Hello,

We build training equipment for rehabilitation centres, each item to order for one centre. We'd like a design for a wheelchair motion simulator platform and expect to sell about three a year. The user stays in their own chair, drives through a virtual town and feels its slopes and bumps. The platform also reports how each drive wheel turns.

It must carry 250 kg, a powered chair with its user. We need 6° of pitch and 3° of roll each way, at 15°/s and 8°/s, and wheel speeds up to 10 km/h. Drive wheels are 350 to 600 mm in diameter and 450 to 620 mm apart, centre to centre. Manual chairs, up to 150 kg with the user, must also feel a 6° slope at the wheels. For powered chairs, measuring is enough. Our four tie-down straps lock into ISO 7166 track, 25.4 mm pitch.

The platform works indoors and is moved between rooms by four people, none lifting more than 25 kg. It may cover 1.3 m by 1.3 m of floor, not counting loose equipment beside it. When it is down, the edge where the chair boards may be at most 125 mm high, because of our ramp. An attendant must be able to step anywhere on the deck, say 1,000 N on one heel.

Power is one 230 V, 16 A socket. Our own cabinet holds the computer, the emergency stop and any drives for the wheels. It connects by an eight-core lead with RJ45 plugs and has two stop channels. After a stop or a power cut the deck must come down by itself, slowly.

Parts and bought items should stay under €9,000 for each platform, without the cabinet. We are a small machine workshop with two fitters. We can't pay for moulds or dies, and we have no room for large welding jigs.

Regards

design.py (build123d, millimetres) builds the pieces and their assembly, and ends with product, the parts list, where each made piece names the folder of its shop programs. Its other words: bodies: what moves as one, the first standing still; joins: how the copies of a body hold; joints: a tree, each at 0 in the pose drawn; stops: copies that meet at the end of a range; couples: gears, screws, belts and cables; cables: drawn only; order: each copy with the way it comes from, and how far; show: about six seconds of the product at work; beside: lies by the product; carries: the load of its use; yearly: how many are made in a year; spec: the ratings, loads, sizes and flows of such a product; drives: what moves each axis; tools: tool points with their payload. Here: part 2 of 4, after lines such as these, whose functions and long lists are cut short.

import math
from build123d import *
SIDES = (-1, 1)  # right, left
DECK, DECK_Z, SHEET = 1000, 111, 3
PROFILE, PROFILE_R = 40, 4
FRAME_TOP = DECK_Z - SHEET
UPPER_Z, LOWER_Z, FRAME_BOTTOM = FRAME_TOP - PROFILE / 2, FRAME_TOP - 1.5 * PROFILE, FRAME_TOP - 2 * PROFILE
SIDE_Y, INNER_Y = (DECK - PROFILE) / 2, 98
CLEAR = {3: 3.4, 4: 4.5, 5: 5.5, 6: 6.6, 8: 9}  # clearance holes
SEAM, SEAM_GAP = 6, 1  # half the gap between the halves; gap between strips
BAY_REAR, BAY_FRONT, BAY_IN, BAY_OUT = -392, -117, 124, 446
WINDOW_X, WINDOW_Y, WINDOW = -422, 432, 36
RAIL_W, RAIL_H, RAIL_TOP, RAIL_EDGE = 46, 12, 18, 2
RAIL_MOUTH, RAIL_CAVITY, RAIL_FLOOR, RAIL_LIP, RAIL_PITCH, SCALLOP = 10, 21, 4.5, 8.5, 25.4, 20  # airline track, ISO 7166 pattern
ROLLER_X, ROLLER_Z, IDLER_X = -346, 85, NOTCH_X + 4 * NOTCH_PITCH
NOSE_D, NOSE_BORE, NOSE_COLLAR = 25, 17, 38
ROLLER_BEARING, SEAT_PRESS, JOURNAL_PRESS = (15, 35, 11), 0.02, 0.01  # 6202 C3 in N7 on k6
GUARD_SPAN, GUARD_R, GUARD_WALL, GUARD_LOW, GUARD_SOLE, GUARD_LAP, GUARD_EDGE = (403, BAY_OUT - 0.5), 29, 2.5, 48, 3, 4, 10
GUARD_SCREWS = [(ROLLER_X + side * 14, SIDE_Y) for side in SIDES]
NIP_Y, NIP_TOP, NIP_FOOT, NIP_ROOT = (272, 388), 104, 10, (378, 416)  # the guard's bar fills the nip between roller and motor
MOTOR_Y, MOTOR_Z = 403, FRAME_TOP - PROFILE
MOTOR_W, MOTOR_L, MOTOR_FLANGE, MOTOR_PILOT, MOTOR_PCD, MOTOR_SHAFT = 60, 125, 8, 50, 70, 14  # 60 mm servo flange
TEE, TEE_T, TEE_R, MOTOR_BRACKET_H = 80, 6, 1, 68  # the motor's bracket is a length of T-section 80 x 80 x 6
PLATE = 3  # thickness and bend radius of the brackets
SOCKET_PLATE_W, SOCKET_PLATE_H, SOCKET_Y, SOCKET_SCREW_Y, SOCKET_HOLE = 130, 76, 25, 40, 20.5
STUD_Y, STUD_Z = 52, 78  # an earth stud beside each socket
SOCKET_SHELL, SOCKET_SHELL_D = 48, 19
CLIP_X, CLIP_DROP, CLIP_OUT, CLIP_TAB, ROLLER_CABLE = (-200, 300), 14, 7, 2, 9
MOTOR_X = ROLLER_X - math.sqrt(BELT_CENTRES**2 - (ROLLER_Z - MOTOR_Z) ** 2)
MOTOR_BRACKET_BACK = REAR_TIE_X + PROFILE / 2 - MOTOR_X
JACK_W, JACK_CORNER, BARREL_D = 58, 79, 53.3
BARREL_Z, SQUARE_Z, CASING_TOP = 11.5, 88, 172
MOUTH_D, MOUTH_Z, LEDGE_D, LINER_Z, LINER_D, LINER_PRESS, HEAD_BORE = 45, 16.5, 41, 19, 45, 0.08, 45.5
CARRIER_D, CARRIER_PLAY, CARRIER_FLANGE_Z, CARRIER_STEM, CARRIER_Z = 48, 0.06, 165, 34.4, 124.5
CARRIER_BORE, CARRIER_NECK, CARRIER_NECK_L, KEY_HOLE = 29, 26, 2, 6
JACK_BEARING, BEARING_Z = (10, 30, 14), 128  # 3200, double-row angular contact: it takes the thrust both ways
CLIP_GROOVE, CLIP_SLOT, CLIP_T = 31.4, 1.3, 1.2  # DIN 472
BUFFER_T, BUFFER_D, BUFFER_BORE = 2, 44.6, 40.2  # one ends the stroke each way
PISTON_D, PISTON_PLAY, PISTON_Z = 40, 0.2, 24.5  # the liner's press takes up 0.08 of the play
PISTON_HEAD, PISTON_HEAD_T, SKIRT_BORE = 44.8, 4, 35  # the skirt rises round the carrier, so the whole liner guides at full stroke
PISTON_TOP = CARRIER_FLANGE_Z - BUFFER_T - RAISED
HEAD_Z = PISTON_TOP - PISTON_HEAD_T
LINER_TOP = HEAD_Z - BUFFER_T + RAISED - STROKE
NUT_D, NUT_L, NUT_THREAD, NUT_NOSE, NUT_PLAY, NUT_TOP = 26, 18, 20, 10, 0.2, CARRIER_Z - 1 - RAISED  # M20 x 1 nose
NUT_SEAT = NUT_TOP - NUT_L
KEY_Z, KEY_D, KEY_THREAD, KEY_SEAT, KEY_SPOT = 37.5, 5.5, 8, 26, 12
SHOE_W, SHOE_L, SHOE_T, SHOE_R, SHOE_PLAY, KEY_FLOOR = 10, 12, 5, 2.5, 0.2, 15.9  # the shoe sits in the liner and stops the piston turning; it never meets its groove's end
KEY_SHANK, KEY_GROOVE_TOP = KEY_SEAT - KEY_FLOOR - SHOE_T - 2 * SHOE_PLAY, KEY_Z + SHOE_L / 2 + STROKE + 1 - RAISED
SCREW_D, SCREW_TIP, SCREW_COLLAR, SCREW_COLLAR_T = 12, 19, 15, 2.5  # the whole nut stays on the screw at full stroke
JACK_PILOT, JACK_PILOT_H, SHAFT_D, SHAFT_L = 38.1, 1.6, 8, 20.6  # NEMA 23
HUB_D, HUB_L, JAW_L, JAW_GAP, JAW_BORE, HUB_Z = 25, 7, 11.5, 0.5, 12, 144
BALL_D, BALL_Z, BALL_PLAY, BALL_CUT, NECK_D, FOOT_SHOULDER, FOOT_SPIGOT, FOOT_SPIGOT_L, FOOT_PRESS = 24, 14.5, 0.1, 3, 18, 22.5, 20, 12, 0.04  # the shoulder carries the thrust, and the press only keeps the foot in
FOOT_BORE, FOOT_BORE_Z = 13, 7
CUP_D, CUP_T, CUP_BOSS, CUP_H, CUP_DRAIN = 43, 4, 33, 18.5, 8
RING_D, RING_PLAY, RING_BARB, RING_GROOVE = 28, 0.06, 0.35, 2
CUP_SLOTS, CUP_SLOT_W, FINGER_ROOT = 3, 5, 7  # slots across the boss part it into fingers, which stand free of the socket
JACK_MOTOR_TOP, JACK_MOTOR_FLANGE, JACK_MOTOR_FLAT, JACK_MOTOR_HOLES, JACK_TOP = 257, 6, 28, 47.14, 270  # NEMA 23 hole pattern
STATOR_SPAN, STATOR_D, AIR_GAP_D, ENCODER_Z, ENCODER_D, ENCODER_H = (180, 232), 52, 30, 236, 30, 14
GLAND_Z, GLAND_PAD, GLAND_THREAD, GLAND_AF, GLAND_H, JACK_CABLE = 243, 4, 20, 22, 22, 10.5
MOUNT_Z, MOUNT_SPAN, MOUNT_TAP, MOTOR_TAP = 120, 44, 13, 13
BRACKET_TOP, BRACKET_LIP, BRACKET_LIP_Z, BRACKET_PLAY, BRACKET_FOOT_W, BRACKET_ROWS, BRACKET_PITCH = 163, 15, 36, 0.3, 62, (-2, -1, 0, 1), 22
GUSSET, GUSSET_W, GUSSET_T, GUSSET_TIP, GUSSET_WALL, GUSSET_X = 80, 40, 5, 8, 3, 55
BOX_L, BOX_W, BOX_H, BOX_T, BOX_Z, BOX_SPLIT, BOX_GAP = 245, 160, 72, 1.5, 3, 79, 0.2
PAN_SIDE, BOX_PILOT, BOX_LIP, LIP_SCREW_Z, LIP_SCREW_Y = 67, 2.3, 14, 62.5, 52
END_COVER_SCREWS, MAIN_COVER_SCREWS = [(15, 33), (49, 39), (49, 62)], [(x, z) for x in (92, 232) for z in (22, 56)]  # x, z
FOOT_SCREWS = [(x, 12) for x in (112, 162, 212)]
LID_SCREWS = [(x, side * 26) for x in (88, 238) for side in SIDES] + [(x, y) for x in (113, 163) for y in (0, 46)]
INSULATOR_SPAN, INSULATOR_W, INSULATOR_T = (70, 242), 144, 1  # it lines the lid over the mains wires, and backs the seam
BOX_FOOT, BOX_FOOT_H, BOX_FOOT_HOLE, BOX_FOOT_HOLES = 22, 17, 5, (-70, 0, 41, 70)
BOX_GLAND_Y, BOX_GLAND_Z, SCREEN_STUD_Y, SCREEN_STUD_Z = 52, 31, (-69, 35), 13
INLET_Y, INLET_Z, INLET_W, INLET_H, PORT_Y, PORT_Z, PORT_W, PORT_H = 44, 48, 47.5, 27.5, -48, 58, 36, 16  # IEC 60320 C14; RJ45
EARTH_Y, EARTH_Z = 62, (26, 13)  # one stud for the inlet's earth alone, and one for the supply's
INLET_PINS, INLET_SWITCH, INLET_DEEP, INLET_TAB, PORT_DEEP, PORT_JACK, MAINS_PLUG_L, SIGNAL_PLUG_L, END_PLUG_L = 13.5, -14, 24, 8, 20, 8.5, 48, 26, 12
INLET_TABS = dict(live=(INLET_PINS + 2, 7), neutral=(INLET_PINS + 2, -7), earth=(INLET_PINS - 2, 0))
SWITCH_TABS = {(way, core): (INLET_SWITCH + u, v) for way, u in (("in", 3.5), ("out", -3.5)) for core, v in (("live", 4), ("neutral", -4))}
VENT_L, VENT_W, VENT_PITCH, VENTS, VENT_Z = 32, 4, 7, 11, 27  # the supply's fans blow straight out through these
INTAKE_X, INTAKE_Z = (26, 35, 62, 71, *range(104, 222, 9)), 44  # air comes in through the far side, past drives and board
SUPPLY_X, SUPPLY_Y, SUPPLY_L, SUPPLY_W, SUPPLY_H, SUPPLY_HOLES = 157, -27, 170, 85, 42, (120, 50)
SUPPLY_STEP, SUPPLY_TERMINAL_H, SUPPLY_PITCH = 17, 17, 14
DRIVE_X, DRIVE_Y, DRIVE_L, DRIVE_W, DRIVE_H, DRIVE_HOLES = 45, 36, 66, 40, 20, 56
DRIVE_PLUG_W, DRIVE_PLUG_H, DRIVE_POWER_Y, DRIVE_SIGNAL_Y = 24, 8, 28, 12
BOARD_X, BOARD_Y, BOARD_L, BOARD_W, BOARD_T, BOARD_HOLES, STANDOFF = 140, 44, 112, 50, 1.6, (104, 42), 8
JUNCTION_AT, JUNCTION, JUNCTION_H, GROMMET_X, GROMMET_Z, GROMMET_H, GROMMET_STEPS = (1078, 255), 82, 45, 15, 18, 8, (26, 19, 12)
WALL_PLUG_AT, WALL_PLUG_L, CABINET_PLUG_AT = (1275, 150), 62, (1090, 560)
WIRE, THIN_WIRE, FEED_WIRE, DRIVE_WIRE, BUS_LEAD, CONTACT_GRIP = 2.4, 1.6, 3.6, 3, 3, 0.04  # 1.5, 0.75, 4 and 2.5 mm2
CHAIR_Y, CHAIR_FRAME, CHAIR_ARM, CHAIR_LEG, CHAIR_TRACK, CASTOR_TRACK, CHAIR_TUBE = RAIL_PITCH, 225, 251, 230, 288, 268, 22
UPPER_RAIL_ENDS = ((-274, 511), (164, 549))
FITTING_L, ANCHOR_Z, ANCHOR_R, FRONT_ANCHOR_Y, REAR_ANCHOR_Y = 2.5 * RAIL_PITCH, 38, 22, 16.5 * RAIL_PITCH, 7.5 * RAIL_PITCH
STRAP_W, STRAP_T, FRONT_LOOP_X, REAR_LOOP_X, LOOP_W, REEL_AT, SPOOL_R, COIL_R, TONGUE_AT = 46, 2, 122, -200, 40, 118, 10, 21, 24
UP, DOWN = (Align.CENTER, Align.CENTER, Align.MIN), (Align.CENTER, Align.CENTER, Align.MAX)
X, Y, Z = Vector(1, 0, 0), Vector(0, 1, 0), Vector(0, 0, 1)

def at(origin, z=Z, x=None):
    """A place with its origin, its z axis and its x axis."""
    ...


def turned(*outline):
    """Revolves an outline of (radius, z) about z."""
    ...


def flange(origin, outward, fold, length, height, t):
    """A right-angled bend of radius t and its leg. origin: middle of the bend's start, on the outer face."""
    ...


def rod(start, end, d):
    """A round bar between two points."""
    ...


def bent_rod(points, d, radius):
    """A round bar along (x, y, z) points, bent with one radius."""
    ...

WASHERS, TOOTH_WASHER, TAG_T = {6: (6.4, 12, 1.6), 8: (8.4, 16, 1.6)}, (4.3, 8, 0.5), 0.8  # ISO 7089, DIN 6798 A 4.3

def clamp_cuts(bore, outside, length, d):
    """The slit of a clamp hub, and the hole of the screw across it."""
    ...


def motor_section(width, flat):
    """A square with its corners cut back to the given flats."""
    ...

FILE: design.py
def make_left_belt_guard():
    """A hood over pulley and belt. Its sole lies on the deck and shuts the window; its bar runs 3 from the sleeve, the length of the motor."""
    (inner, outer), r = GUARD_SPAN, GUARD_R + GUARD_WALL
    tail, hang = WINDOW_X - WINDOW / 2 - GUARD_LAP, (Align.CENTER, Align.MAX)
    with BuildPart() as guard:
        with BuildSketch(Plane.XZ.offset(-inner)):
            with Locations((ROLLER_X, ROLLER_Z)):
                Circle(r)
                Rectangle(2 * r, ROLLER_Z - GUARD_LOW, align=hang)
        extrude(amount=inner - outer)
        with BuildSketch(Plane.XY.offset(DECK_Z)):
            with Locations((tail, inner)):
                RectangleRounded(ROLLER_X - tail, WINDOW_Y + WINDOW / 2 + GUARD_LAP - inner, GUARD_LAP, align=Align.MIN)
            with Locations((ROLLER_X, SIDE_Y + GUARD_EDGE)):
                RectangleRounded(GUARD_SCREWS[1][0] - GUARD_SCREWS[0][0] + 2 * GUARD_EDGE, SIDE_Y + GUARD_EDGE - WINDOW_Y, GUARD_LAP, align=hang)
            with Locations(*GUARD_SCREWS):
                Circle(CLEAR[6] / 2, mode=Mode.SUBTRACT)
        extrude(amount=GUARD_SOLE)
        with BuildSketch(Plane.XZ.offset(-inner - GUARD_WALL)):  # the pulley's room
            with Locations((ROLLER_X, ROLLER_Z)):
                Circle(GUARD_R)
                Rectangle(2 * GUARD_R, ROLLER_Z, align=hang)
        extrude(amount=inner - outer + 2 * GUARD_WALL, mode=Mode.SUBTRACT)
        with Locations((ROLLER_X, inner + GUARD_WALL, DECK_Z)):
            Box(2 * r, BAY_OUT - inner, DECK_Z, align=(Align.MAX, Align.MIN, Align.MAX), mode=Mode.SUBTRACT)  # the belt's way to the motor
        with Locations((MOTOR_X + MOTOR_BRACKET_BACK + TEE + 2, inner, DECK_Z)):
            Box(r, GUARD_WALL, DECK_Z, align=(Align.MAX, Align.MIN, Align.MAX), mode=Mode.SUBTRACT)  # room for the motor's bracket
        with BuildSketch(Plane.XZ.offset(-inner)):  # it drops over the collar and the spindle
            with Locations((ROLLER_X, ROLLER_Z)):
                Circle(NOSE_COLLAR / 2 + 2)
                Rectangle(NOSE_COLLAR + 4, ROLLER_Z, align=hang)
        extrude(amount=inner - outer, mode=Mode.SUBTRACT)
        back, over_motor, over_bracket = BAY_REAR + 1, MOTOR_Z + MOTOR_W / 2 + 1, MOTOR_Z + MOTOR_BRACKET_H / 2 + 1
        for (start, end), top, heel in ((NIP_Y, NIP_TOP, [(back, ROLLER_Z + NIP_FOOT), (back + NIP_FOOT, ROLLER_Z)]),
                                        ((NIP_Y[1], inner), NIP_TOP, [(back, over_motor)]), (NIP_ROOT, DECK_Z + GUARD_SOLE - 1, [(back, over_bracket)])):
            with BuildSketch(Plane.XZ.offset(-end)):  # the bar, its neck over the motor's flange, and its root
                Polygon((ROLLER_X, top), (back, top), *heel, (ROLLER_X, heel[-1][1]), align=None)
                with Locations((ROLLER_X, ROLLER_Z)):
                    Circle(GUARD_R, mode=Mode.SUBTRACT)
            extrude(amount=end - start)
    return guard.part


def make_right_belt_guard():
    with BuildPart() as guard:
        add(mirror(make_left_belt_guard(), about=Plane.XZ, mode=Mode.PRIVATE))
    return guard.part


def make_socket_plate():
    with BuildPart() as plate:
        with BuildSketch():
            RectangleRounded(SOCKET_PLATE_W, SOCKET_PLATE_H, 5)
            with Locations(*[(side * SOCKET_Y, PROFILE / 2) for side in SIDES]):
                Circle(SOCKET_HOLE / 2, mode=Mode.SUBTRACT)
            with Locations(*[(side * SOCKET_SCREW_Y, -PROFILE / 2) for side in SIDES]):
                Circle(CLEAR[6] / 2, mode=Mode.SUBTRACT)
            with Locations(*[(side * STUD_Y, STUD_Z - FRAME_TOP + PROFILE) for side in SIDES]):
                Circle(CLEAR[4] / 2, mode=Mode.SUBTRACT)  # the frame's earth studs
        extrude(amount=PLATE)
    return plate.part


def make_motor_socket():
    with BuildPart() as socket:
        add(turned((0, -12), (GLAND_THREAD / 2, -12), (GLAND_THREAD / 2, 0), (14, 0), (14, 3), (11.5, 3), (11.5, 17), (9.5, 17), (9.5, 6), (0, 6)))
        Cylinder(SOCKET_SHELL_D / 2, SOCKET_SHELL - 8, align=DOWN)  # the back shell shuts the contacts in
        with BuildSketch():
            RegularPolygon(8, 6, major_radius=False)  # its gland grips the cable
        extrude(amount=-SOCKET_SHELL)
        with Locations((0, 0, 6)):
            with PolarLocations(5.5, 8):
                Cylinder(0.8, 8, align=UP)
        with Locations((9.5, 0, 6)):
            Box(2, 2.5, 11, align=UP)  # key
    return socket.part


def make_cable_clip():
    """Its tab lies on z = 0 and its eye hangs toward -y, along x."""
    with BuildPart() as clip:
        with BuildSketch(Plane.YZ):
            with Locations((-CLIP_DROP, CLIP_OUT)):
                Circle(CLIP_OUT)
            with Locations((-CLIP_DROP, 0)):
                Rectangle(CLIP_DROP + 7, CLIP_TAB, align=Align.MIN)
            with Locations((-CLIP_DROP, CLIP_OUT)):
                Circle(ROLLER_CABLE / 2 + 0.3, mode=Mode.SUBTRACT)
        extrude(amount=6, both=True)
        Cylinder(CLEAR[6] / 2, CLIP_TAB, align=UP, mode=Mode.SUBTRACT)
    return clip.part


# ---- Jack


def make_casing():
    with BuildPart() as casing:
        with Locations((0, 0, SQUARE_Z)):
            Box(JACK_W, JACK_W, CASING_TOP - SQUARE_Z, align=UP)
        Cylinder(JACK_CORNER / 2, CASING_TOP, align=UP, mode=Mode.INTERSECT)
        add(turned((0, BARREL_Z), (BARREL_D / 2 - 1.5, BARREL_Z), (BARREL_D / 2, BARREL_Z + 1.5), (BARREL_D / 2, SQUARE_Z), (0, SQUARE_Z)))
        add(turned((0, BARREL_Z), (MOUTH_D / 2, BARREL_Z), (MOUTH_D / 2, MOUTH_Z), (LEDGE_D / 2, MOUTH_Z), (LEDGE_D / 2, LINER_Z), (LINER_D / 2, LINER_Z), (LINER_D / 2, LINER_TOP),
                   (HEAD_BORE / 2, LINER_TOP + 1), (HEAD_BORE / 2, CARRIER_FLANGE_Z), (CARRIER_D / 2, CARRIER_FLANGE_Z), (CARRIER_D / 2, CASING_TOP - 0.5), (CARRIER_D / 2 + 0.5, CASING_TOP), (0, CASING_TOP)), mode=Mode.SUBTRACT)
        with Locations((0, 0, CASING_TOP)):
            with GridLocations(JACK_MOTOR_HOLES, JACK_MOTOR_HOLES, 2, 2):
                Cylinder(2, MOTOR_TAP, align=DOWN, mode=Mode.SUBTRACT)
        with Locations(*[at((end * JACK_W / 2, side * MOUNT_SPAN / 2, MOUNT_Z), end * X) for end in SIDES for side in SIDES]):
            Cylinder(3, MOUNT_TAP, align=DOWN, mode=Mode.SUBTRACT)
        with Locations(at((0, KEY_SEAT, KEY_Z), Y)):
            Cylinder(KEY_THREAD / 2, KEY_SEAT / 2, align=DOWN, mode=Mode.SUBTRACT)
            Cylinder(KEY_SPOT / 2, PLATE, align=UP, mode=Mode.SUBTRACT)
    return casing.part


def make_liner():
    outside, bore = (LINER_D + LINER_PRESS) / 2, PISTON_D / 2
    with BuildPart() as liner:
        add(turned((bore, LINER_Z), (outside - 0.3, LINER_Z), (outside, LINER_Z + 1), (outside, LINER_TOP), (bore + 0.3, LINER_TOP), (bore, LINER_TOP - 0.6)))
        with BuildSketch(Plane.XZ):  # the shoe's window
            with Locations((0, KEY_Z)):
                RectangleRounded(SHOE_W + SHOE_PLAY, SHOE_L + SHOE_PLAY, SHOE_R)
        extrude(amount=-LINER_D, mode=Mode.SUBTRACT)
    return liner.part


def make_piston():
    outside, head, skirt, seat, bore = (PISTON_D - PISTON_PLAY) / 2, PISTON_HEAD / 2, SKIRT_BORE / 2, (NUT_D + NUT_PLAY) / 2, NUT_THREAD / 2 - 0.5
    with BuildPart() as piston:
        add(turned((FOOT_SPIGOT / 2 + 0.3, PISTON_Z), (outside - 0.8, PISTON_Z), (outside, PISTON_Z + 0.8), (outside, HEAD_Z), (head, HEAD_Z), (head, PISTON_TOP), (skirt + 0.5, PISTON_TOP),
                   (skirt, PISTON_TOP - 0.5), (skirt, NUT_TOP), (seat, NUT_TOP), (seat, NUT_SEAT), (NUT_THREAD / 2, NUT_SEAT), (NUT_THREAD / 2, NUT_SEAT - NUT_NOSE - 3), (bore, NUT_SEAT - NUT_NOSE - 3),
                   (bore, PISTON_Z + FOOT_SPIGOT_L + 1), (FOOT_SPIGOT / 2, PISTON_Z + FOOT_SPIGOT_L + 1), (FOOT_SPIGOT / 2, PISTON_Z + 0.3)))
        with BuildSketch(Plane.XZ.offset(-KEY_FLOOR)):  # the shoe's groove, open at the foot
            RectangleRounded(SHOE_W + SHOE_PLAY, KEY_GROOVE_TOP, SHOE_R, align=(Align.CENTER, Align.MIN))
        extrude(amount=-PISTON_D, mode=Mode.SUBTRACT)
    return piston.part


def make_key_shoe():
    with BuildPart() as shoe:
        with BuildSketch():
            RectangleRounded(SHOE_W, SHOE_L, SHOE_R)
            Circle((KEY_D + 0.1) / 2, mode=Mode.SUBTRACT)
        extrude(amount=SHOE_T)
    return shoe.part


def on_ball(d, z):
    """Radius of a sphere about the foot's middle, at a height."""
    return math.sqrt(d**2 / 4 - (z - BALL_Z) ** 2)


NECK_Z = BALL_Z + math.sqrt(BALL_D**2 - NECK_D**2) / 2
SOCKET_Z = BALL_Z - math.sqrt((BALL_D + BALL_PLAY) ** 2 - CUP_DRAIN**2) / 2
SHOULDER_Z, FOOT_TOP = PISTON_Z - 1.2, PISTON_Z + FOOT_SPIGOT_L


def make_ball_foot():
    spigot, point = (FOOT_SPIGOT + FOOT_PRESS) / 2, FOOT_BORE / 2 * math.tan(math.radians(20))
    with BuildPart() as foot:
        with BuildSketch(Plane.XZ):
            with BuildLine():
                ThreePointArc((on_ball(BALL_D, BALL_CUT), BALL_CUT), (BALL_D / 2, BALL_Z), (NECK_D / 2, NECK_Z))
                Polyline((NECK_D / 2, NECK_Z), (NECK_D / 2, SHOULDER_Z), (FOOT_SHOULDER / 2, SHOULDER_Z), (FOOT_SHOULDER / 2, PISTON_Z), (spigot, PISTON_Z), (spigot, FOOT_TOP - 1), (spigot - 0.4, FOOT_TOP),
                         (FOOT_BORE / 2, FOOT_TOP), (FOOT_BORE / 2, FOOT_BORE_Z), (0, FOOT_BORE_Z - point), (0, BALL_CUT), (on_ball(BALL_D, BALL_CUT), BALL_CUT))
            make_face()
        revolve(axis=Axis.Z)
    return foot.part


def make_floor_cup():
    groove, lip = RING_D / 2 + RING_BARB + 0.1, BALL_Z + RING_GROOVE
    with BuildPart() as cup:
        add(turned((CUP_DRAIN / 2, 0), (CUP_D / 2 - 0.8, 0), (CUP_D / 2, 0.8), (CUP_D / 2, CUP_T), (CUP_BOSS / 2, CUP_T), (CUP_BOSS / 2, CUP_H), (RING_D / 2, CUP_H),
                   (RING_D / 2, lip), (groove, lip), (groove, FINGER_ROOT), (CUP_DRAIN / 2, FINGER_ROOT)))
        with Locations((0, 0, BALL_Z)):
            Sphere((BALL_D + BALL_PLAY) / 2, mode=Mode.SUBTRACT)
        with Locations((0, 0, FINGER_ROOT)), PolarLocations(0, CUP_SLOTS, angular_range=180):
            Box(CUP_D, CUP_SLOT_W, CUP_H, align=UP, mode=Mode.SUBTRACT)  # the fingers spring over the ring's barb
    return cup.part


CATCH_Z = BALL_Z + RING_GROOVE - RING_PLAY
BARB_Z = CATCH_Z - RING_BARB - RING_PLAY / 2


def make_cup_ring():
    """The barb's back slopes at 45 degrees, so the cup comes off again."""
    outside, barb = (RING_D - RING_PLAY) / 2, RING_D / 2 + RING_BARB
    with BuildPart() as ring:
        add(turned((0, BALL_Z), (outside - 0.2, BALL_Z), (barb, BARB_Z - 0.3), (barb, BARB_Z), (outside, CATCH_Z), (outside, CUP_H), (0, CUP_H)))
        with Locations((0, 0, BALL_Z)):
            Sphere((BALL_D + BALL_PLAY) / 2, mode=Mode.SUBTRACT)
    return ring.part


BEARING_TOP = BEARING_Z + JACK_BEARING[2]


def make_carrier():
    outside, stem, seat, register = (CARRIER_D - CARRIER_PLAY) / 2, CARRIER_STEM / 2, (JACK_BEARING[1] - SEAT_PRESS) / 2, (JACK_PILOT + CARRIER_PLAY) / 2
    floor, neck = CASING_TOP - JACK_PILOT_H - 0.4, BEARING_TOP + CARRIER_NECK_L
    with BuildPart() as carrier:
        add(turned((seat + 0.5, CARRIER_Z), (stem - 0.3, CARRIER_Z), (stem, CARRIER_Z + 0.5), (stem, CARRIER_FLANGE_Z), (outside - 0.3, CARRIER_FLANGE_Z), (outside, CARRIER_FLANGE_Z + 0.3), (outside, CASING_TOP),
                   (register + 0.3, CASING_TOP), (register, CASING_TOP - 0.3), (register, floor), (CARRIER_BORE / 2, floor), (CARRIER_BORE / 2, neck), (CARRIER_NECK / 2, neck), (CARRIER_NECK / 2, BEARING_TOP),
                   (seat, BEARING_TOP), (seat, BEARING_Z), (CLIP_GROOVE / 2, BEARING_Z), (CLIP_GROOVE / 2, BEARING_Z - CLIP_SLOT), (seat, BEARING_Z - CLIP_SLOT), (seat, CARRIER_Z + 0.5)))
        with Locations(at((0, 0, HUB_Z + HUB_L / 2), X)):
            Cylinder(KEY_HOLE / 2, CARRIER_D, align=UP, mode=Mode.SUBTRACT)  # for the key to the coupling's screw, with the piston run down
    return carrier.part


def make_buffer():
    with BuildPart() as ring:
        with BuildSketch():
            Circle(BUFFER_D / 2)
            Circle(BUFFER_BORE / 2, mode=Mode.SUBTRACT)
        extrude(amount=BUFFER_T)
    return ring.part


def make_ball_screw():
    seat, top, collar = JACK_BEARING[0] / 2, HUB_Z + HUB_L, BEARING_Z - SCREW_COLLAR_T
    with BuildPart() as screw:
        add(turned((0, SCREW_TIP), (SCREW_D / 2 - 1, SCREW_TIP), (SCREW_D / 2, SCREW_TIP + 1), (SCREW_D / 2, collar), (SCREW_COLLAR / 2, collar), (SCREW_COLLAR / 2, BEARING_Z), (seat, BEARING_Z),
                   (seat, BEARING_TOP), (4.8, BEARING_TOP), (4.8, BEARING_TOP + 1.1), (seat, BEARING_TOP + 1.1), (seat, HUB_Z), (SHAFT_D / 2, HUB_Z), (SHAFT_D / 2, top - 0.3), (SHAFT_D / 2 - 0.3, top), (0, top)))
    return screw.part


def make_ball_nut():
    bore, nose = SCREW_D / 2 + 0.05, NUT_SEAT - NUT_NOSE
    with BuildPart() as nut:
        add(turned((bore, nose), (NUT_THREAD / 2 - 0.6, nose), (NUT_THREAD / 2, nose + 0.6), (NUT_THREAD / 2, NUT_SEAT), (NUT_D / 2, NUT_SEAT), (NUT_D / 2, NUT_TOP), (bore, NUT_TOP)))
        with Locations(*[(side * 10, 0, NUT_TOP) for side in SIDES]):
            Cylinder(1.5, 4, align=DOWN, mode=Mode.SUBTRACT)  # for a tubular pin spanner
    return nut.part


def jaws(angles, width):
    """Sectors of the coupling, each of that many degrees."""
    with BuildSketch(mode=Mode.PRIVATE) as sectors:
        for angle in angles:
            Polygon((0, 0), *[(HUB_D * math.cos(math.radians(a)), HUB_D * math.sin(math.radians(a))) for a in (angle - width / 2, angle + width / 2)], align=None)
        Circle(HUB_D / 2, mode=Mode.INTERSECT)
        Circle(JAW_BORE / 2, mode=Mode.SUBTRACT)
    return sectors.sketch


def make_coupling_hub():
    with BuildPart() as hub:
        Cylinder(HUB_D / 2, HUB_L, align=UP)
        extrude(Plane.XY.offset(HUB_L) * jaws((90, 270), 56), amount=JAW_L, dir=Z)
        Cylinder(SHAFT_D / 2, HUB_L, align=UP, mode=Mode.SUBTRACT)
        add(clamp_cuts(SHAFT_D, HUB_D, HUB_L, 3), mode=Mode.SUBTRACT)
    return hub.part


def make_spider():
    with BuildPart() as spider:
        extrude(jaws((45, 135, 225, 315), 34), amount=JAW_L + JAW_GAP, dir=Z)
        Cylinder(JAW_BORE / 2, JAW_L + JAW_GAP, align=UP)
        Cylinder(SHAFT_D / 2 + 0.25, JAW_L + JAW_GAP, align=UP, mode=Mode.SUBTRACT)  # the motor's shaft reaches into it
    return spider.part


UPPER_HUB_Z = HUB_Z + 2 * HUB_L + JAW_L + JAW_GAP


def make_jack_motor():
    with BuildPart() as case:
        extrude(Plane.XY.offset(CASING_TOP) * motor_section(JACK_W, JACK_W - 4), amount=JACK_MOTOR_FLANGE)
        extrude(Plane.XY.offset(CASING_TOP) * motor_section(JACK_W, JACK_MOTOR_FLAT - 4), amount=JACK_MOTOR_TOP - CASING_TOP)
        with Locations((0, 0, CASING_TOP)):
            Cylinder(JACK_PILOT / 2, JACK_PILOT_H, align=DOWN)
            with GridLocations(JACK_MOTOR_HOLES, JACK_MOTOR_HOLES, 2, 2):
                Cylinder(CLEAR[4] / 2, JACK_MOTOR_FLANGE, align=UP, mode=Mode.SUBTRACT)
        with Locations((-JACK_W / 2, 0, JACK_MOTOR_TOP - 1)):
            Box(2 * GLAND_PAD, JACK_MOTOR_FLAT - 2, 46, align=DOWN)  # the gland's plate
        low, high = STATOR_SPAN
        add(turned((0, CASING_TOP - 2), (5.05, CASING_TOP - 2), (5.05, low), (STATOR_D / 2, low), (STATOR_D / 2, high), (3.05, high), (3.05, ENCODER_Z), (24, ENCODER_Z), (24, JACK_MOTOR_TOP), (0, JACK_MOTOR_TOP)), mode=Mode.SUBTRACT)
        with Locations(at((-ENCODER_D / 2, 0, GLAND_Z), -X)):
            Cylinder(GLAND_THREAD / 2, JACK_W, align=UP, mode=Mode.SUBTRACT)
    return case.part


def make_jack_stator():
    with BuildPart() as stator:
        with BuildSketch(Plane.XY.offset(STATOR_SPAN[0])):
            Circle(STATOR_D / 2)
            Circle(AIR_GAP_D / 2 + 0.5, mode=Mode.SUBTRACT)
            with PolarLocations(AIR_GAP_D / 2 + 4, 9):
                Rectangle(9, 1.5, mode=Mode.SUBTRACT)
        extrude(amount=STATOR_SPAN[1] - STATOR_SPAN[0])
    return stator.part


def make_jack_rotor():
    low, high = STATOR_SPAN[0] + 0.1, STATOR_SPAN[1] - 0.1
    tip, disc = CASING_TOP - SHAFT_L, ENCODER_Z + ENCODER_H / 2
    with BuildPart() as rotor:
        add(turned((0, tip), (SHAFT_D / 2 - 0.5, tip), (SHAFT_D / 2, tip + 0.5), (SHAFT_D / 2, CASING_TOP), (5, CASING_TOP), (5, low), (AIR_GAP_D / 2, low), (AIR_GAP_D / 2, high), (3, high),
                   (3, disc), (ENCODER_D / 2 - 3, disc), (ENCODER_D / 2 - 3, disc + 1), (0, disc + 1)))
    return rotor.part


def make_jack_encoder():
    top = ENCODER_Z + ENCODER_H
    with BuildPart() as encoder:
        add(turned((3.5, ENCODER_Z), (ENCODER_D / 2, ENCODER_Z), (ENCODER_D / 2, top), (0, top), (0, top - 4), (ENCODER_D / 2 - 2, top - 4), (ENCODER_D / 2 - 2, ENCODER_Z + 6), (3.5, ENCODER_Z + 6)))
    return encoder.part


def make_jack_cap():
    with BuildPart() as cap:
        with BuildSketch(Plane.XY.offset(JACK_MOTOR_TOP)):
            RegularPolygon(JACK_W / 2 - 2, 12, major_radius=False, rotation=15)
        extrude(amount=JACK_TOP - JACK_MOTOR_TOP)
        chamfer(cap.faces().sort_by(Axis.Z)[-1].edges(), 1.5)
        with Locations((0, 0, JACK_MOTOR_TOP)):
            Cylinder(24, 3, align=DOWN)
        with Locations((0, 0, JACK_TOP - 3)):
            Cylinder(22, JACK_W, align=DOWN, mode=Mode.SUBTRACT)
    return cap.part


def make_key_screw():
    """Its head seats on z = 0. It only pins the shoe: 160 N of shear at the motor's peak."""
    with BuildPart() as screw:
        add(turned((0, KEY_FLOOR + 0.4 - KEY_SEAT), (KEY_D / 2, KEY_FLOOR + 0.4 - KEY_SEAT), (KEY_D / 2, -KEY_SHANK), (KEY_THREAD / 2, -KEY_SHANK), (KEY_THREAD / 2, 0), (5.5, 0), (5.5, 3.2), (4.9, 3.8), (0, 3.8)))
        with Locations((0, 0, 3.8)):
            Box(KEY_SPOT, 1.6, 4, mode=Mode.SUBTRACT)
    return screw.part


def make_jack_bracket():
    """The channel that grips one side of a jack; the jack's axis is z."""
    outer, flat = JACK_W / 2 + PLATE, JACK_W / 2 + BRACKET_PLAY - PLATE
    bottom, toe = FRAME_BOTTOM - PLATE, GUSSET_X + GUSSET_W / 2
    with BuildPart() as bracket:
        with Locations((JACK_W / 2, 0, bottom + 2 * PLATE)):
            Box(PLATE, 2 * flat, BRACKET_TOP - bottom - 2 * PLATE, align=(Align.MIN, Align.CENTER, Align.MIN))
        for side in SIDES:
            add(flange((outer, side * flat, (BRACKET_TOP + BRACKET_LIP_Z) / 2), side * Y, -X, BRACKET_TOP - BRACKET_LIP_Z, BRACKET_LIP, PLATE))
        add(flange((JACK_W / 2, 0, bottom + 2 * PLATE), -Z, X, 2 * flat, toe - JACK_W / 2, PLATE))
        with BuildSketch(Plane.XY.offset(bottom)):
            with Locations((toe, 0)):
                RectangleRounded(GUSSET_W - 8, BRACKET_FOOT_W, 4, align=(Align.MAX, Align.CENTER))
        extrude(amount=PLATE)
        with Locations(*[(GUSSET_X, side * PROFILE / 2, bottom) for side in SIDES]):
            Cylinder(CLEAR[8] / 2, PLATE, align=UP, mode=Mode.SUBTRACT)
        with Locations(*[at((JACK_W / 2, side * MOUNT_SPAN / 2, MOUNT_Z + row * BRACKET_PITCH), X) for side in SIDES for row in BRACKET_ROWS]):
            Cylinder(CLEAR[6] / 2, PLATE, align=UP, mode=Mode.SUBTRACT)
    return bracket.part

def make_gusset():
    """Cast angle 40 x 80 x 80: one leg stands on y = 0, the other lies on z = 0."""
    slope = at((0, (GUSSET + GUSSET_TIP) / 2, (GUSSET + GUSSET_TIP) / 2), Y + Z, X)
    with BuildSketch(Plane.YZ) as side_view:
        Polygon((0, 0), (GUSSET, 0), (GUSSET, GUSSET_TIP), (GUSSET_TIP, GUSSET), (0, GUSSET), align=None)
    with BuildPart() as gusset:
        extrude(side_view.sketch, amount=GUSSET_W / 2, both=True)
        fillet(gusset.edges().filter_by(lambda edge: abs(edge.length - GUSSET_TIP) < 0.01), GUSSET_WALL)
        with Locations((0, GUSSET_T, GUSSET_T)):
            Box(GUSSET_W - 2 * GUSSET_WALL, 52, 52, align=(Align.CENTER, Align.MIN, Align.MIN), mode=Mode.SUBTRACT)
            Box(GUSSET_W / 2, GUSSET, GUSSET, align=(Align.CENTER, Align.MIN, Align.MIN), mode=Mode.SUBTRACT)  # the way for screws and key
        with Locations(*[at((0, u, 0)) for u in (PROFILE / 2, 1.5 * PROFILE)], *[at((0, 0, u), Y) for u in (PROFILE / 2, 1.5 * PROFILE)]):
            Cylinder(CLEAR[8] / 2, GUSSET_T, align=UP, mode=Mode.SUBTRACT)
        with Locations(slope):
            with GridLocations(27, 66, 2, 2):
                Cylinder(2.5, 7, align=DOWN, mode=Mode.SUBTRACT)  # take the pegs of a cover
            with GridLocations(0, 88, 1, 2):
                Box(GUSSET_W - 2 * GUSSET_WALL - 4, 6, 4, align=DOWN, mode=Mode.SUBTRACT)  # cored tips
    return gusset.part


# ---- Drive box

PAN_W, PAN_TOP = BOX_W - 2 * BOX_T - 2 * BOX_GAP, BOX_H - BOX_T - 4 * BOX_GAP
PAN_START, BOX_FLOOR = BOX_T + BOX_GAP, BOX_Z + BOX_T
SUPPLY_SCREWS = [(SUPPLY_X + end * SUPPLY_HOLES[0] / 2, SUPPLY_Y + side * SUPPLY_HOLES[1] / 2) for side in SIDES for end in SIDES]
DRIVE_SCREWS = [(DRIVE_X, side * DRIVE_Y + end * DRIVE_HOLES / 2) for side in SIDES for end in SIDES]
BOARD_SCREWS = [(BOARD_X + end * BOARD_HOLES[0] / 2, BOARD_Y + side * BOARD_HOLES[1] / 2) for side in SIDES for end in SIDES]


def intakes():
    """The air slots in the +y side, through pan and covers."""
    with BuildSketch(Plane.XZ.offset(-BOX_W / 2), mode=Mode.PRIVATE) as slots:
        with Locations(*[(x, INTAKE_Z) for x in INTAKE_X]):
            SlotOverall(VENT_L, VENT_W, rotation=90)
    return slots.sketch


def make_box_pan():
    bend = 2 * BOX_T
    middle, length, width = (PAN_START + BOX_L) / 2, BOX_L - PAN_START - 2 * bend, PAN_W - 2 * bend
    with BuildPart() as pan:
        with Locations((middle, 0, BOX_Z)):
            Box(length, width, BOX_T, align=UP)
        for side in SIDES:
            add(flange((middle + side * length / 2, 0, BOX_Z), side * X, Z, width - bend, PAN_TOP - BOX_Z, BOX_T))
            add(flange((middle, side * width / 2, BOX_Z), side * Y, Z, length - bend, PAN_SIDE - BOX_Z, BOX_T))
            with Locations((middle + side * (length / 2 + bend - BOX_T / 2), 0, PAN_TOP)):
                Box(BOX_T, PAN_W, PAN_TOP - BOX_Z - 2 * bend, align=DOWN)  # the end walls close the corners
        for places, d in ((SUPPLY_SCREWS, 4), (DRIVE_SCREWS + BOARD_SCREWS, 3)):
            with Locations(*[(x, y, BOX_Z) for x, y in places]):
                Cylinder(CLEAR[d] / 2, BOX_T, align=UP, mode=Mode.SUBTRACT)
        extrude(intakes(), amount=3 * BOX_T, dir=-Y, mode=Mode.SUBTRACT)
        with Locations(*[at((x, 0, z), Y) for x, z in END_COVER_SCREWS + MAIN_COVER_SCREWS + FOOT_SCREWS]):
            Cylinder(BOX_PILOT / 2, BOX_W, mode=Mode.SUBTRACT)
        with BuildSketch(Plane.YZ.offset(PAN_START)):
            with Locations(*[(side * BOX_GLAND_Y, BOX_GLAND_Z) for side in SIDES]):
                Circle(SOCKET_HOLE / 2)
            with Locations(*[(side * LIP_SCREW_Y, LIP_SCREW_Z) for side in SIDES]):
                Circle(BOX_PILOT / 2)
            with Locations(*[(y, SCREEN_STUD_Z) for y in SCREEN_STUD_Y]):
                Circle(CLEAR[4] / 2)
        extrude(amount=BOX_T, mode=Mode.SUBTRACT)
        with BuildSketch(Plane.YZ.offset(BOX_L)):
            with Locations((INLET_Y, INLET_Z)):
                RectangleRounded(INLET_W, INLET_H, 1)
            with Locations((PORT_Y, PORT_Z)):
                RectangleRounded(PORT_W, PORT_H, 1)
            with Locations(*[(EARTH_Y, z) for z in EARTH_Z]):
                Circle(CLEAR[4] / 2)
            with Locations((SUPPLY_Y, VENT_Z)):
                with GridLocations(VENT_PITCH, 0, VENTS, 1):
                    SlotOverall(VENT_L, VENT_W, rotation=90)
        extrude(amount=-BOX_T, mode=Mode.SUBTRACT)
    return pan.part


def box_cover(start, end, screws, inset=0):
    """An upturned channel between two x, with its screw holes and air slots."""
    flat = BOX_W / 2 - 2 * BOX_T
    with BuildPart(mode=Mode.PRIVATE) as cover:
        with Locations(((start + end) / 2, 0, BOX_H)):
            Box(end - start, 2 * flat, BOX_T, align=DOWN)
        for side in SIDES:
            add(flange(((start + inset + end) / 2, side * flat, BOX_H), side * Y, -Z, end - start - inset, BOX_H - BOX_Z, BOX_T))
        with Locations(*[at((x, 0, z), Y) for x, z in screws]):
            Cylinder(CLEAR[3] / 2, 2 * BOX_W, mode=Mode.SUBTRACT)
        extrude(intakes(), amount=BOX_T, dir=-Y, mode=Mode.SUBTRACT)
    return cover.part


def make_main_cover():
    with BuildPart() as cover:
        add(box_cover(BOX_SPLIT, BOX_L, MAIN_COVER_SCREWS + FOOT_SCREWS))
        with Locations(*[(x, y, BOX_H) for x, y in LID_SCREWS]):
            Cylinder(CLEAR[3] / 2, BOX_T, align=DOWN, mode=Mode.SUBTRACT)
    return cover.part


def make_insulator():
    start, end = INSULATOR_SPAN
    with BuildPart() as sheet:
        with BuildSketch():
            with Locations(((start + end) / 2, 0)):
                RectangleRounded(end - start, INSULATOR_W, 3)
            with Locations(*LID_SCREWS):
                Circle(CLEAR[3] / 2, mode=Mode.SUBTRACT)
        extrude(amount=INSULATOR_T)
    return sheet.part


def make_end_cover():
    with BuildPart() as cover:
        add(box_cover(2 * BOX_T, BOX_SPLIT - SEAM_GAP, END_COVER_SCREWS, BOX_T))
        add(flange((2 * BOX_T, 0, BOX_H), -X, -Z, BOX_W - 6 * BOX_T, BOX_LIP, BOX_T))
        with Locations(*[at((0, side * LIP_SCREW_Y, LIP_SCREW_Z), X) for side in SIDES]):
            Cylinder(CLEAR[3] / 2, BOX_T, align=UP, mode=Mode.SUBTRACT)
    return cover.part


def make_box_foot():
    """Its upright leg lies against y = 0."""
    length = BOX_L - BOX_SPLIT
    with BuildPart() as foot:
        with BuildSketch() as sole:
            with Locations((0, 2 * BOX_T)):
                Rectangle(length, BOX_FOOT - 2 * BOX_T, align=(Align.CENTER, Align.MIN))
            fillet(sole.vertices().group_by(Axis.Y)[-1], 5)
            with Locations(*[(-x, BOX_FOOT - 8) for x in BOX_FOOT_HOLES]):
                Circle(BOX_FOOT_HOLE / 2, mode=Mode.SUBTRACT)
        extrude(amount=BOX_T)
        add(flange((0, 2 * BOX_T, 0), -Y, Z, length, BOX_FOOT_H, BOX_T))
        with Locations(*[at((x - (BOX_L + BOX_SPLIT) / 2, 0, z), Y) for x, z in FOOT_SCREWS]):
            Cylinder(CLEAR[3] / 2, BOX_T, align=UP, mode=Mode.SUBTRACT)
    return foot.part


def make_power_supply():
    """Air goes in over the terminals at -x, and the fans blow it out at +x."""
    with BuildPart() as supply:
        with Locations((SUPPLY_STEP / 2, 0, 0)):
            Box(SUPPLY_L - SUPPLY_STEP, SUPPLY_W, SUPPLY_H, align=UP)
        Box(SUPPLY_L, SUPPLY_W, 1.5, align=UP)
        with Locations(((SUPPLY_STEP - SUPPLY_L) / 2, 0, 0)):
            Box(SUPPLY_STEP, 5 * SUPPLY_PITCH, SUPPLY_TERMINAL_H, align=UP)  # terminals
            with GridLocations(0, SUPPLY_PITCH, 1, 6):
                Box(SUPPLY_STEP, 1.5, SUPPLY_TERMINAL_H + 6, align=UP)
        with BuildSketch(Plane.YZ.offset(SUPPLY_STEP - SUPPLY_L / 2)):
            with Locations((0, SUPPLY_H - 10)):
                with GridLocations(6, 0, 13, 1):
                    Rectangle(4, 14)
        extrude(amount=2, mode=Mode.SUBTRACT)
        with BuildSketch(Plane.YZ.offset(SUPPLY_L / 2)):
            with Locations(*[(side * SUPPLY_H / 2, SUPPLY_H / 2) for side in SIDES]):  # fan guards
                for r in (19, 13):
                    Circle(r)
                    Circle(r - 4, mode=Mode.SUBTRACT)
        extrude(amount=-2, mode=Mode.SUBTRACT)
        with GridLocations(*SUPPLY_HOLES, 2, 2):
            Cylinder(2, 4.5, align=UP, mode=Mode.SUBTRACT)
    return supply.part


def make_servo_drive():
    """Its base lies on z = 0, and its plugs stand on top: the motor's, the supply's and the signals'."""
    with BuildPart() as drive:
        Box(DRIVE_W, DRIVE_L, DRIVE_H, align=UP)
        for y, wide, high in ((BOX_GLAND_Y, 20, 14), (DRIVE_POWER_Y, 10, DRIVE_PLUG_H), (DRIVE_SIGNAL_Y, 10, DRIVE_PLUG_H)):
            with Locations((0, y - DRIVE_Y, DRIVE_H)):
                Box(DRIVE_PLUG_W, wide, high, align=UP)
        with GridLocations(0, DRIVE_HOLES, 1, 2):
            Cylinder(1.5, 5.5, align=UP, mode=Mode.SUBTRACT)
    return drive.part


def make_relay_board():
    with BuildPart() as board:
        with BuildSketch():
            Rectangle(BOARD_L, BOARD_W)
            with GridLocations(*BOARD_HOLES, 2, 2):
                Circle(1.6, mode=Mode.SUBTRACT)
        extrude(amount=BOARD_T)
    return board.part


def make_standoff():
    with BuildPart() as standoff:
        Cylinder(3.245, STANDOFF, align=UP)
        chamfer(standoff.edges().filter_by(GeomType.CIRCLE), 0.44)
        with BuildSketch():
            RegularPolygon(2.75, 6, major_radius=False, rotation=30)
            Circle(1.5, mode=Mode.SUBTRACT)
        extrude(amount=STANDOFF, mode=Mode.INTERSECT)
    return standoff.part


def panel_socket(width, high, deep):
    """A snap-in body: its flange seats on z = 0, and two barbs catch behind the wall."""
    with BuildPart(mode=Mode.PRIVATE) as body:
        Box(width + 3.5, high + 4, 3, align=UP)
        with BuildSketch():
            RectangleRounded(width - 0.2, high - 0.2, 1.2)
        extrude(amount=-deep)
        with BuildSketch(Plane.XZ):
            Polygon((-width / 2 - 0.5, -BOX_T), (1 - width / 2, -8), (width / 2 - 1, -8), (width / 2 + 0.5, -BOX_T), align=None)
        extrude(amount=3, both=True)
    return body.part


def make_mains_inlet():
    with BuildPart() as inlet:
        add(panel_socket(INLET_W, INLET_H, INLET_DEEP))
        with Locations((INLET_PINS, 0, 3)):
            Box(16, 24, 16, align=DOWN, mode=Mode.SUBTRACT)
        with Locations((INLET_SWITCH, 0, 3)):
            Box(13, 19.2, 6, align=DOWN, mode=Mode.SUBTRACT)  # the rocker's well
        with Locations((0, 0, 3)):
            Box(7, 23, 1, align=DOWN, mode=Mode.SUBTRACT)  # fuse drawer
        with Locations(*[(*tab, -INLET_DEEP) for tab in (*INLET_TABS.values(), *SWITCH_TABS.values())]):
            Box(4.8, 0.8, INLET_TAB, align=DOWN)
    return inlet.part


def make_rocker():
    with BuildPart() as rocker:
        with BuildSketch(Plane.YZ.offset(INLET_SWITCH)):
            Polygon((-8.8, 6.5), (-8.2, -3), (8.2, -3), (8.8, 3.8), (0, 3.8), align=None)
        extrude(amount=6.3, both=True)
    return rocker.part


def make_wall_plug():
    """CEE 7/7: the pins point to -z and the cord leaves along +z."""
    with BuildPart() as plug:
        add(turned((0, 0), (18.4, 0), (18.4, 17.5), (19.75, 17.5), (19.75, 21.5), (9, 38), (5.2, WALL_PLUG_L), (0, WALL_PLUG_L)))
        with GridLocations(19, 0, 2, 1):
            Cylinder(2.4, 19, align=DOWN)
        with GridLocations(0, 36.8, 1, 2):
            Box(9, 6.4, 17.5, align=UP, mode=Mode.SUBTRACT)  # earth contacts
    return plug.part


def make_mains_plug():
    with BuildPart() as plug:
        with Locations((0, 0, -13)):
            Box(16 + CONTACT_GRIP, 24, 16, align=UP)
        for z, width, high in ((3, 18, 26), (24, 16, 22), (32, 12, 12), (MAINS_PLUG_L, 10, 10)):
            with BuildSketch(Plane.XY.offset(z)):
                RectangleRounded(width, high, 4)
        loft(ruled=True)
    return plug.part


def make_signal_port():
    with BuildPart() as port:
        add(panel_socket(PORT_W, PORT_H, PORT_DEEP))
        with Locations(*[(side * PORT_JACK, 0, 3) for side in SIDES]):
            Box(11.7, 8, 15, align=DOWN, mode=Mode.SUBTRACT)
    return port.part


def make_signal_plug():
    with BuildPart() as plug:
        with Locations((0, 0, -12)):
            Box(11.7, 8 + CONTACT_GRIP, 26, align=UP)
        Cylinder(3.5, SIGNAL_PLUG_L, align=UP)
    return plug.part


def make_end_plug():
    with BuildPart() as plug:
        with Locations((0, 0, -12)):
            Box(11.7, 8 + CONTACT_GRIP, 12 + END_PLUG_L, align=UP)
        chamfer(plug.faces().sort_by(Axis.Z)[-1].edges(), 1)
    return plug.part


def make_earth_tag():
    with BuildPart() as tag:
        with BuildSketch():
            Circle(4)
            Rectangle(4, 9, align=(Align.CENTER, Align.MAX))
            Circle(2.15, mode=Mode.SUBTRACT)
        extrude(amount=TAG_T)
        with Locations(at((0, -7, 2.2), -Y)):
            Cylinder(2.1, 8, align=UP)
    return tag.part


def make_junction_box():
    with BuildPart() as box:
        with BuildSketch():
            RectangleRounded(JUNCTION, JUNCTION, 10)
        extrude(amount=JUNCTION_H - 10)
        with BuildSketch(Plane.XY.offset(JUNCTION_H - 10)):
            RectangleRounded(JUNCTION + 3, JUNCTION + 3, 11)
        extrude(amount=10)
        fillet(box.faces().sort_by(Axis.Z)[-1].edges(), 3)
        with Locations(*[at(way * JUNCTION / 2 + (x, 0, GROMMET_Z), way) for side in SIDES for way, x in ((side * X, 0), (Y, side * GROMMET_X), (-Y, side * GROMMET_X))]):
            for k, d in enumerate(GROMMET_STEPS, 1):
                Cylinder(d / 2, GROMMET_H * k / len(GROMMET_STEPS), align=UP)  # stepped grommets
        with Locations((0, 0, 2)):
            Box(JUNCTION - 10, JUNCTION - 10, JUNCTION_H - 5, align=UP, mode=Mode.SUBTRACT)
    return box.part


# ---- Tie-downs; a retractor's x runs from its anchor along the strap


def make_track_fitting():
    """The anchor stands over the origin, on the deck's level; the rail runs along y."""
    with BuildPart() as fitting:
        with Locations((0, -FITTING_L / 2, RAIL_H)):
            Box(24, FITTING_L + 36, 8, align=UP)
        fillet(fitting.edges().filter_by(Axis.Z), 10)
        with Locations((0, -RAIL_PITCH / 2, RAIL_H)):
            Box(RAIL_MOUTH - 0.1, 2.2 * RAIL_PITCH, RAIL_H - RAIL_FLOOR - 0.6, align=DOWN)  # spine, in the track's slot
        with Locations((0, 0, RAIL_LIP), (0, -RAIL_PITCH, RAIL_LIP)):
            Cylinder(9.5, RAIL_LIP - RAIL_FLOOR - 0.6, align=DOWN)  # studs
        with Locations((0, 0, RAIL_H)):
            Cylinder(ANCHOR_R - 3, ANCHOR_Z - RAIL_H - 6, align=UP)
        with Locations((0, -FITTING_L, 0)):
            Cylinder(SCALLOP / 2 - 0.05, ANCHOR_Z, align=UP, mode=Mode.SUBTRACT)
    return fitting.part


def make_anchor_cap():
    with BuildPart() as cap:
        with Locations((0, 0, ANCHOR_Z)):
            Sphere(ANCHOR_R)
        with Locations((0, 0, ANCHOR_Z - 6)):
            Box(3 * ANCHOR_R, 3 * ANCHOR_R, ANCHOR_R, align=DOWN, mode=Mode.SUBTRACT)
    return cap.part


def make_plunger():
    with BuildPart() as plunger:
        add(turned((0, RAIL_LIP - 1), (SCALLOP / 2 - 0.05, RAIL_LIP - 1), (SCALLOP / 2 - 0.05, RAIL_H + 8), (11, RAIL_H + 8), (11, RAIL_H + 11), (5, RAIL_H + 11), (5, RAIL_H + 17), (0, RAIL_H + 17)))
        with Locations((0, -15, RAIL_H + 14)):
            Torus(18, 1.8)  # pull ring
    return plunger.part


def retractor_frame(width, drum):
    """Link, bolt and channel frame round a reel at REEL_AT."""
    with BuildPart(mode=Mode.PRIVATE) as frame:
        with BuildSketch():
            with Locations((ANCHOR_R / 2, 0)):
                Rectangle(REEL_AT - drum - ANCHOR_R / 2, 14, align=(Align.MIN, Align.CENTER))
            with Locations((REEL_AT - drum - 22, 0)):
                SlotOverall(48, 32)
        extrude(amount=2, both=True)
        Sphere(ANCHOR_R, rotation=(0, 0, 180), mode=Mode.SUBTRACT)
        with BuildSketch(Plane.XY.offset(2)):
            with Locations((REEL_AT - drum - 26, 0)):
                RegularPolygon(8.5, 6, major_radius=False)
        extrude(amount=6)
        for side in SIDES:
            with BuildSketch(Plane.XZ.offset(side * width / 2)):
                with Locations((REEL_AT - 4, 0)):
                    RectangleRounded(2 * drum + 14, 2 * drum + 2, 14)
            extrude(amount=1.5, both=True)
        with Locations((REEL_AT - drum - 6, 0, 0)):
            Box(3, width, drum)
        with Locations(at((REEL_AT, 0, 0), Y)):
            Cylinder(SPOOL_R, width)
        with Locations(*[at((REEL_AT, side * (STRAP_W + 1) / 2, 0), side * Y) for side in SIDES]):
            Cylinder(drum, (width - STRAP_W - 1) / 2, align=UP)
    return frame.part


def make_bright_retractor():
    with BuildPart() as retractor:
        add(retractor_frame(62, 26))
        with Locations(at((REEL_AT, -31, 0), -Y)):
            Cylinder(25, 14, align=UP)  # spring case
        with BuildSketch(Plane.XZ):  # the shroud over the reel
            with Locations((REEL_AT, 0)):
                Circle(COIL_R + 4.5)
                Circle(COIL_R + 3, mode=Mode.SUBTRACT)
            with Locations((REEL_AT, 3 * STRAP_T)):
                Rectangle(4 * COIL_R, 2 * COIL_R, align=(Align.CENTER, Align.MAX), mode=Mode.SUBTRACT)
        extrude(amount=STRAP_W / 2 + 1, both=True)
    return retractor.part


def make_black_retractor():
    with BuildPart() as retractor:
        add(retractor_frame(54, 24))
        with Locations(at((REEL_AT, 27, 0), Y)):
            Cylinder(9, 10, align=UP)
        with BuildSketch(Plane.XZ.offset(-34)):  # tensioning knob
            with Locations((REEL_AT, 0)):
                RegularPolygon(31, 10)
        extrude(amount=-14)
    return retractor.part


def make_release_button():
    with BuildPart() as button:
        with Locations((REEL_AT - 47, -25, 0)):
            Cylinder(9, 14)
        fillet(button.edges().filter_by(GeomType.CIRCLE), 2)
    return button.part


def make_belt_tongue():
    with BuildPart() as tongue:
        with BuildSketch():
            with Locations((REEL_AT + TONGUE_AT, 0)):
                Rectangle(16, 48, align=(Align.MIN, Align.CENTER))
            with Locations((REEL_AT + 52, 0)):
                SlotOverall(50, 22)
            with Locations((REEL_AT + 62, 0)):
                RectangleRounded(13, 10, 2, mode=Mode.SUBTRACT)
        extrude(amount=1.5, both=True)
    return tongue.part


def make_strap(end):
    with BuildPart() as strap:
        with BuildSketch(Plane.XZ):
            with Locations((REEL_AT, 0)):
                Circle(COIL_R)  # what is wound on the spool
                Rectangle(end - REEL_AT, STRAP_T, align=(Align.MIN, Align.CENTER))
                Circle(SPOOL_R, mode=Mode.SUBTRACT)
        extrude(amount=STRAP_W / 2, both=True)
    return strap.part


def make_buckle():
    with BuildPart() as buckle:
        Box(62, STRAP_W + 6, 14)
        fillet(buckle.edges().filter_by(Axis.Z), 8)
        Box(62, STRAP_W, STRAP_T, mode=Mode.SUBTRACT)
    return buckle.part


def make_buckle_button():
    with BuildPart() as button:
        with BuildSketch(Plane.XY.offset(7)):
            with Locations((4, 0)):
                RectangleRounded(22, 22, 3)
        extrude(amount=2)
    return button.part


def make_strap_loop():
    with BuildPart() as loop:
        Cylinder(CHAIR_TUBE / 2 + STRAP_T, LOOP_W)
        Cylinder(CHAIR_TUBE / 2, LOOP_W, mode=Mode.SUBTRACT)
    return loop.part


# ---- The wheelchair; y = 0 is its middle, or the plane of a side's piece


def in_plane(y, *points):
    return [(x, y, z) for x, z in points]


BACK_CANE = ((-280, 545), (-378, 1048), (-508, 1014))
LEG_TUBE = ((258, 637), (347, 405), (412, 240))
SEAT_RAIL = ((-240, 590), (150, 628))
CASTOR_TOP, CASTOR_HEAD, FOOTPLATE_LIFT = 428, 346, 8
RECLINE_LEVER, LEVER_D, LEVER_TIP = ((-469, 973), (-394, 994), (-352, 831), (-380, 769), (-364, 700), (-402, 570), (-298, 582)), 9, 12
QUILT_PITCH, QUILT_SEAM, QUILT_DEEP, QUILT_SPAN = 50, 2.5, 1.5, 280
FINGER_PITCH, FINGER_R, FINGER_DEEP, GRIP_D = 18, 11, 3.5, 33
TREAD_ANGLES, TREAD_GROOVE, VALVE_ANGLE = (22, 44, 66), 2, 165


def along(start, end, distance):
    return Vector(start) + (Vector(end) - Vector(start)).normalized() * distance


def make_chair_frame():
    with BuildPart() as chair:
        side, arm, leg = CHAIR_FRAME, CHAIR_ARM, CHAIR_LEG
        add(bent_rod(in_plane(side, *BACK_CANE), CHAIR_TUBE, 50))
        add(rod(*in_plane(side, (-282, 565), (-243, 298)), 24))
        add(rod(*in_plane(side, (-246, 312), (172, 355)), CHAIR_TUBE))
        add(rod(*in_plane(side, (173, 338), (162, 570)), 25))
        add(rod(*in_plane(side, *UPPER_RAIL_ENDS), CHAIR_TUBE - 0.1))
        add(rod(*in_plane(side, (-235, 514), (-205, 316)), 19))
        add(bent_rod(in_plane(arm, (-272, 555), (-283, 755), (-22, 782), (-6, 560)), 21, 55))
        add(bent_rod(in_plane(arm, (-15, 698), (150, 708), (162, 550)), 20, 55))
        add(bent_rod(in_plane(leg, (176, 631), *LEG_TUBE[:2]), 23, 60))
        add(rod(*in_plane(leg, (210, 632), (227, 494)), 21))
        add(rod(*in_plane(leg, (165, 512), (224, 518)), 18))
        add(rod(*in_plane(leg, (214, 600), (272, 600)), 9))
        for x, z in ((-276, 562), (162, 560)):
            add(rod((x, side, z), (x + 1, arm, z + 1), 12))
        add(rod((-100, side, 328), (-100, 0, 465), 20))
        mirror(about=Plane.XZ)
        for way in SIDES:
            add(rod((-100, 0, 465), (-100, way * (side - 22), 600), 19))
            add(rod(*in_plane(way * (side - 20), *SEAT_RAIL), CHAIR_TUBE))
    return chair.part


def sling(start, end, half, sag):
    """Cloth that sags between two parallel tubes at y = -half and half."""
    (x0, z0), (x1, z1) = start, end
    way = Vector(x1 - x0, 0, z1 - z0)
    with BuildPart(mode=Mode.PRIVATE) as cloth:
        with BuildSketch(Plane((x0, 0, z0), x_dir=Y, z_dir=way)):
            with BuildLine():
                ThreePointArc((-half, 14), (0, 14 - sag), (half, 14))
                Line((half, 14), (half, 8))
                ThreePointArc((half, 8), (0, 8 - sag), (-half, 8))
                Line((-half, 8), (-half, 14))
            make_face()
            with Locations((-half, 0), (half, 0)):
                Circle(CHAIR_TUBE / 2 + 3.5)
                Circle(CHAIR_TUBE / 2 + 0.1, mode=Mode.SUBTRACT)
        extrude(amount=way.length)
        with BuildSketch(*[Plane((x0, 0, z0), x_dir=Y, z_dir=way).offset(k * QUILT_PITCH) for k in range(1, round(way.length / QUILT_PITCH))]):  # quilting seams
            with BuildLine():
                ThreePointArc((-half, 14 - QUILT_DEEP), (0, 14 - QUILT_DEEP - sag), (half, 14 - QUILT_DEEP))
                Line((half, 14 - QUILT_DEEP), (-half, 14 - QUILT_DEEP))
            make_face()
            Rectangle(QUILT_SPAN, 2 * half, mode=Mode.INTERSECT)
        extrude(amount=QUILT_SEAM, mode=Mode.SUBTRACT)
    return cloth.part


def between(start, end, *distances):
    return [(p.X, p.Y) for p in (along(start, end, d) for d in distances)]


def make_chair_seat():
    with BuildPart() as seat:
        add(sling(*between(*SEAT_RAIL, 4, 380), CHAIR_FRAME - 20, 30))
        for way in SIDES:
            add(rod((-100, 0, 465), (-100, way * (CHAIR_FRAME - 22), 600), 21), mode=Mode.SUBTRACT)
    return seat.part


def make_chair_back():
    with BuildPart() as back:
        add(sling(*between(*BACK_CANE[:2], 465, 60), CHAIR_FRAME, 40))
    return back.part


def make_chair_grip():
    start, end = (along(*in_plane(0, *BACK_CANE[:0:-1]), d) for d in (-8, 84))
    with BuildPart() as grip:
        add(rod(start, end, GRIP_D))
        fillet(grip.edges().filter_by(GeomType.CIRCLE), 4)
        under = Y.cross(end - start).normalized() * (GRIP_D / 2 + FINGER_R - FINGER_DEEP)
        with Locations(*[at(along(start, end, 19 + k * FINGER_PITCH) + under, Y) for k in range(4)]):
            Cylinder(FINGER_R, GRIP_D, mode=Mode.SUBTRACT)  # finger grooves
        add(rod(along(start, end, 7.9), along(start, end, 100), CHAIR_TUBE + 0.1), mode=Mode.SUBTRACT)
    return grip.part


def make_arm_pad():
    with BuildPart() as pad:
        with Locations(Location((-154, 0, 793), (0, -6, 0))):
            Box(250, 50, 30)
        fillet(pad.edges(), 9)
        add(bent_rod(in_plane(0, (-272, 555), (-283, 755), (-22, 782), (-6, 560)), 21.1, 55), mode=Mode.SUBTRACT)
    return pad.part


def make_side_guard():
    with BuildPart() as guard:
        with BuildSketch(Plane.XZ):
            Polygon((-262, 575), (-17.6, 575), (-27.6, 712), (-268.8, 698), align=None)
        extrude(amount=3, both=True)
        with BuildSketch(Plane.XZ):
            with Locations(*[(-150, z) for z in (610, 642, 674)]):
                SlotOverall(190, 7)
        extrude(amount=5, both=True)
    return guard.part


def make_leg_tube():
    _, top, bottom = in_plane(0, *LEG_TUBE)
    with BuildPart() as tube:
        add(rod(along(top, bottom, 0.4), bottom, 18))
        add(rod(along(top, bottom, 132), (515, 0, 306), 14))
    return tube.part


def make_footplate():
    """Its hinge lies along x, and it reaches toward +y."""
    with BuildPart() as plate:
        with BuildSketch():
            with Locations((0, 8)):
                RectangleRounded(136, 195, 20, align=(Align.CENTER, Align.MIN))
        extrude(amount=6, both=True)
        with Locations((0, 112, 6), (0, 112, -6)):
            Box(106, 145, 4, mode=Mode.SUBTRACT)
        with Locations(at((-44, 0, 0), X)):
            Cylinder(15, 108, align=UP)
        with Locations((72, 0, 0)):
            Sphere(18)
        with Locations(at((-70, 0, 0), X)):
            Cylinder(7.05, 138, align=UP, mode=Mode.SUBTRACT)
    return plate.part


def make_recline_lever():
    with BuildPart() as lever:
        path = in_plane(0, *RECLINE_LEVER)
        add(bent_rod(path, LEVER_D, 14))
        add(rod(along(*path[1:3], 24), along(*path[1:3], 35), LEVER_D + 7))  # guide
        add(rod(*in_plane(0, *BACK_CANE[:2]), CHAIR_TUBE + 0.1), mode=Mode.SUBTRACT)
    return lever.part


def make_lever_tip():
    end, bend = in_plane(0, *RECLINE_LEVER[:2])
    with BuildPart() as tip:
        add(rod(along(end, bend, -3), along(end, bend, LEVER_TIP), LEVER_TIP))
        fillet(tip.edges().filter_by(GeomType.CIRCLE), 1)
        add(rod(end, bend, LEVER_D), mode=Mode.SUBTRACT)
    return tip.part


def make_left_chair_brake():
    """Its clamp sits on the upper rail, and its lever and shoe stand outboard, along +y."""
    reach = CHAIR_TRACK - CHAIR_FRAME
    start, end = (along(*in_plane(0, *UPPER_RAIL_ENDS), d) for d in (300, 335))
    with BuildPart() as brake:
        add(rod(start, end, CHAIR_TUBE + 8))
        with BuildSketch(Plane.XZ.offset(-12)) as plate:
            Polygon((28, 545), (60, 548), (76, 488), (48, 478), align=None)
            fillet(plate.vertices(), 6)
        extrude(amount=-4)
        add(rod((60, 14, 492), (60, reach + 14, 492), 12))
        add(rod((56, 14, 515), (56, reach - 18, 515), 8))
        add(rod((58, reach - 19, 512), (18, reach - 19, 560), 9))
        add(rod(*in_plane(0, *UPPER_RAIL_ENDS), CHAIR_TUBE), mode=Mode.SUBTRACT)
    return brake.part


def make_right_chair_brake():
    with BuildPart() as brake:
        add(mirror(make_left_chair_brake(), about=Plane.XZ, mode=Mode.PRIVATE))
    return brake.part
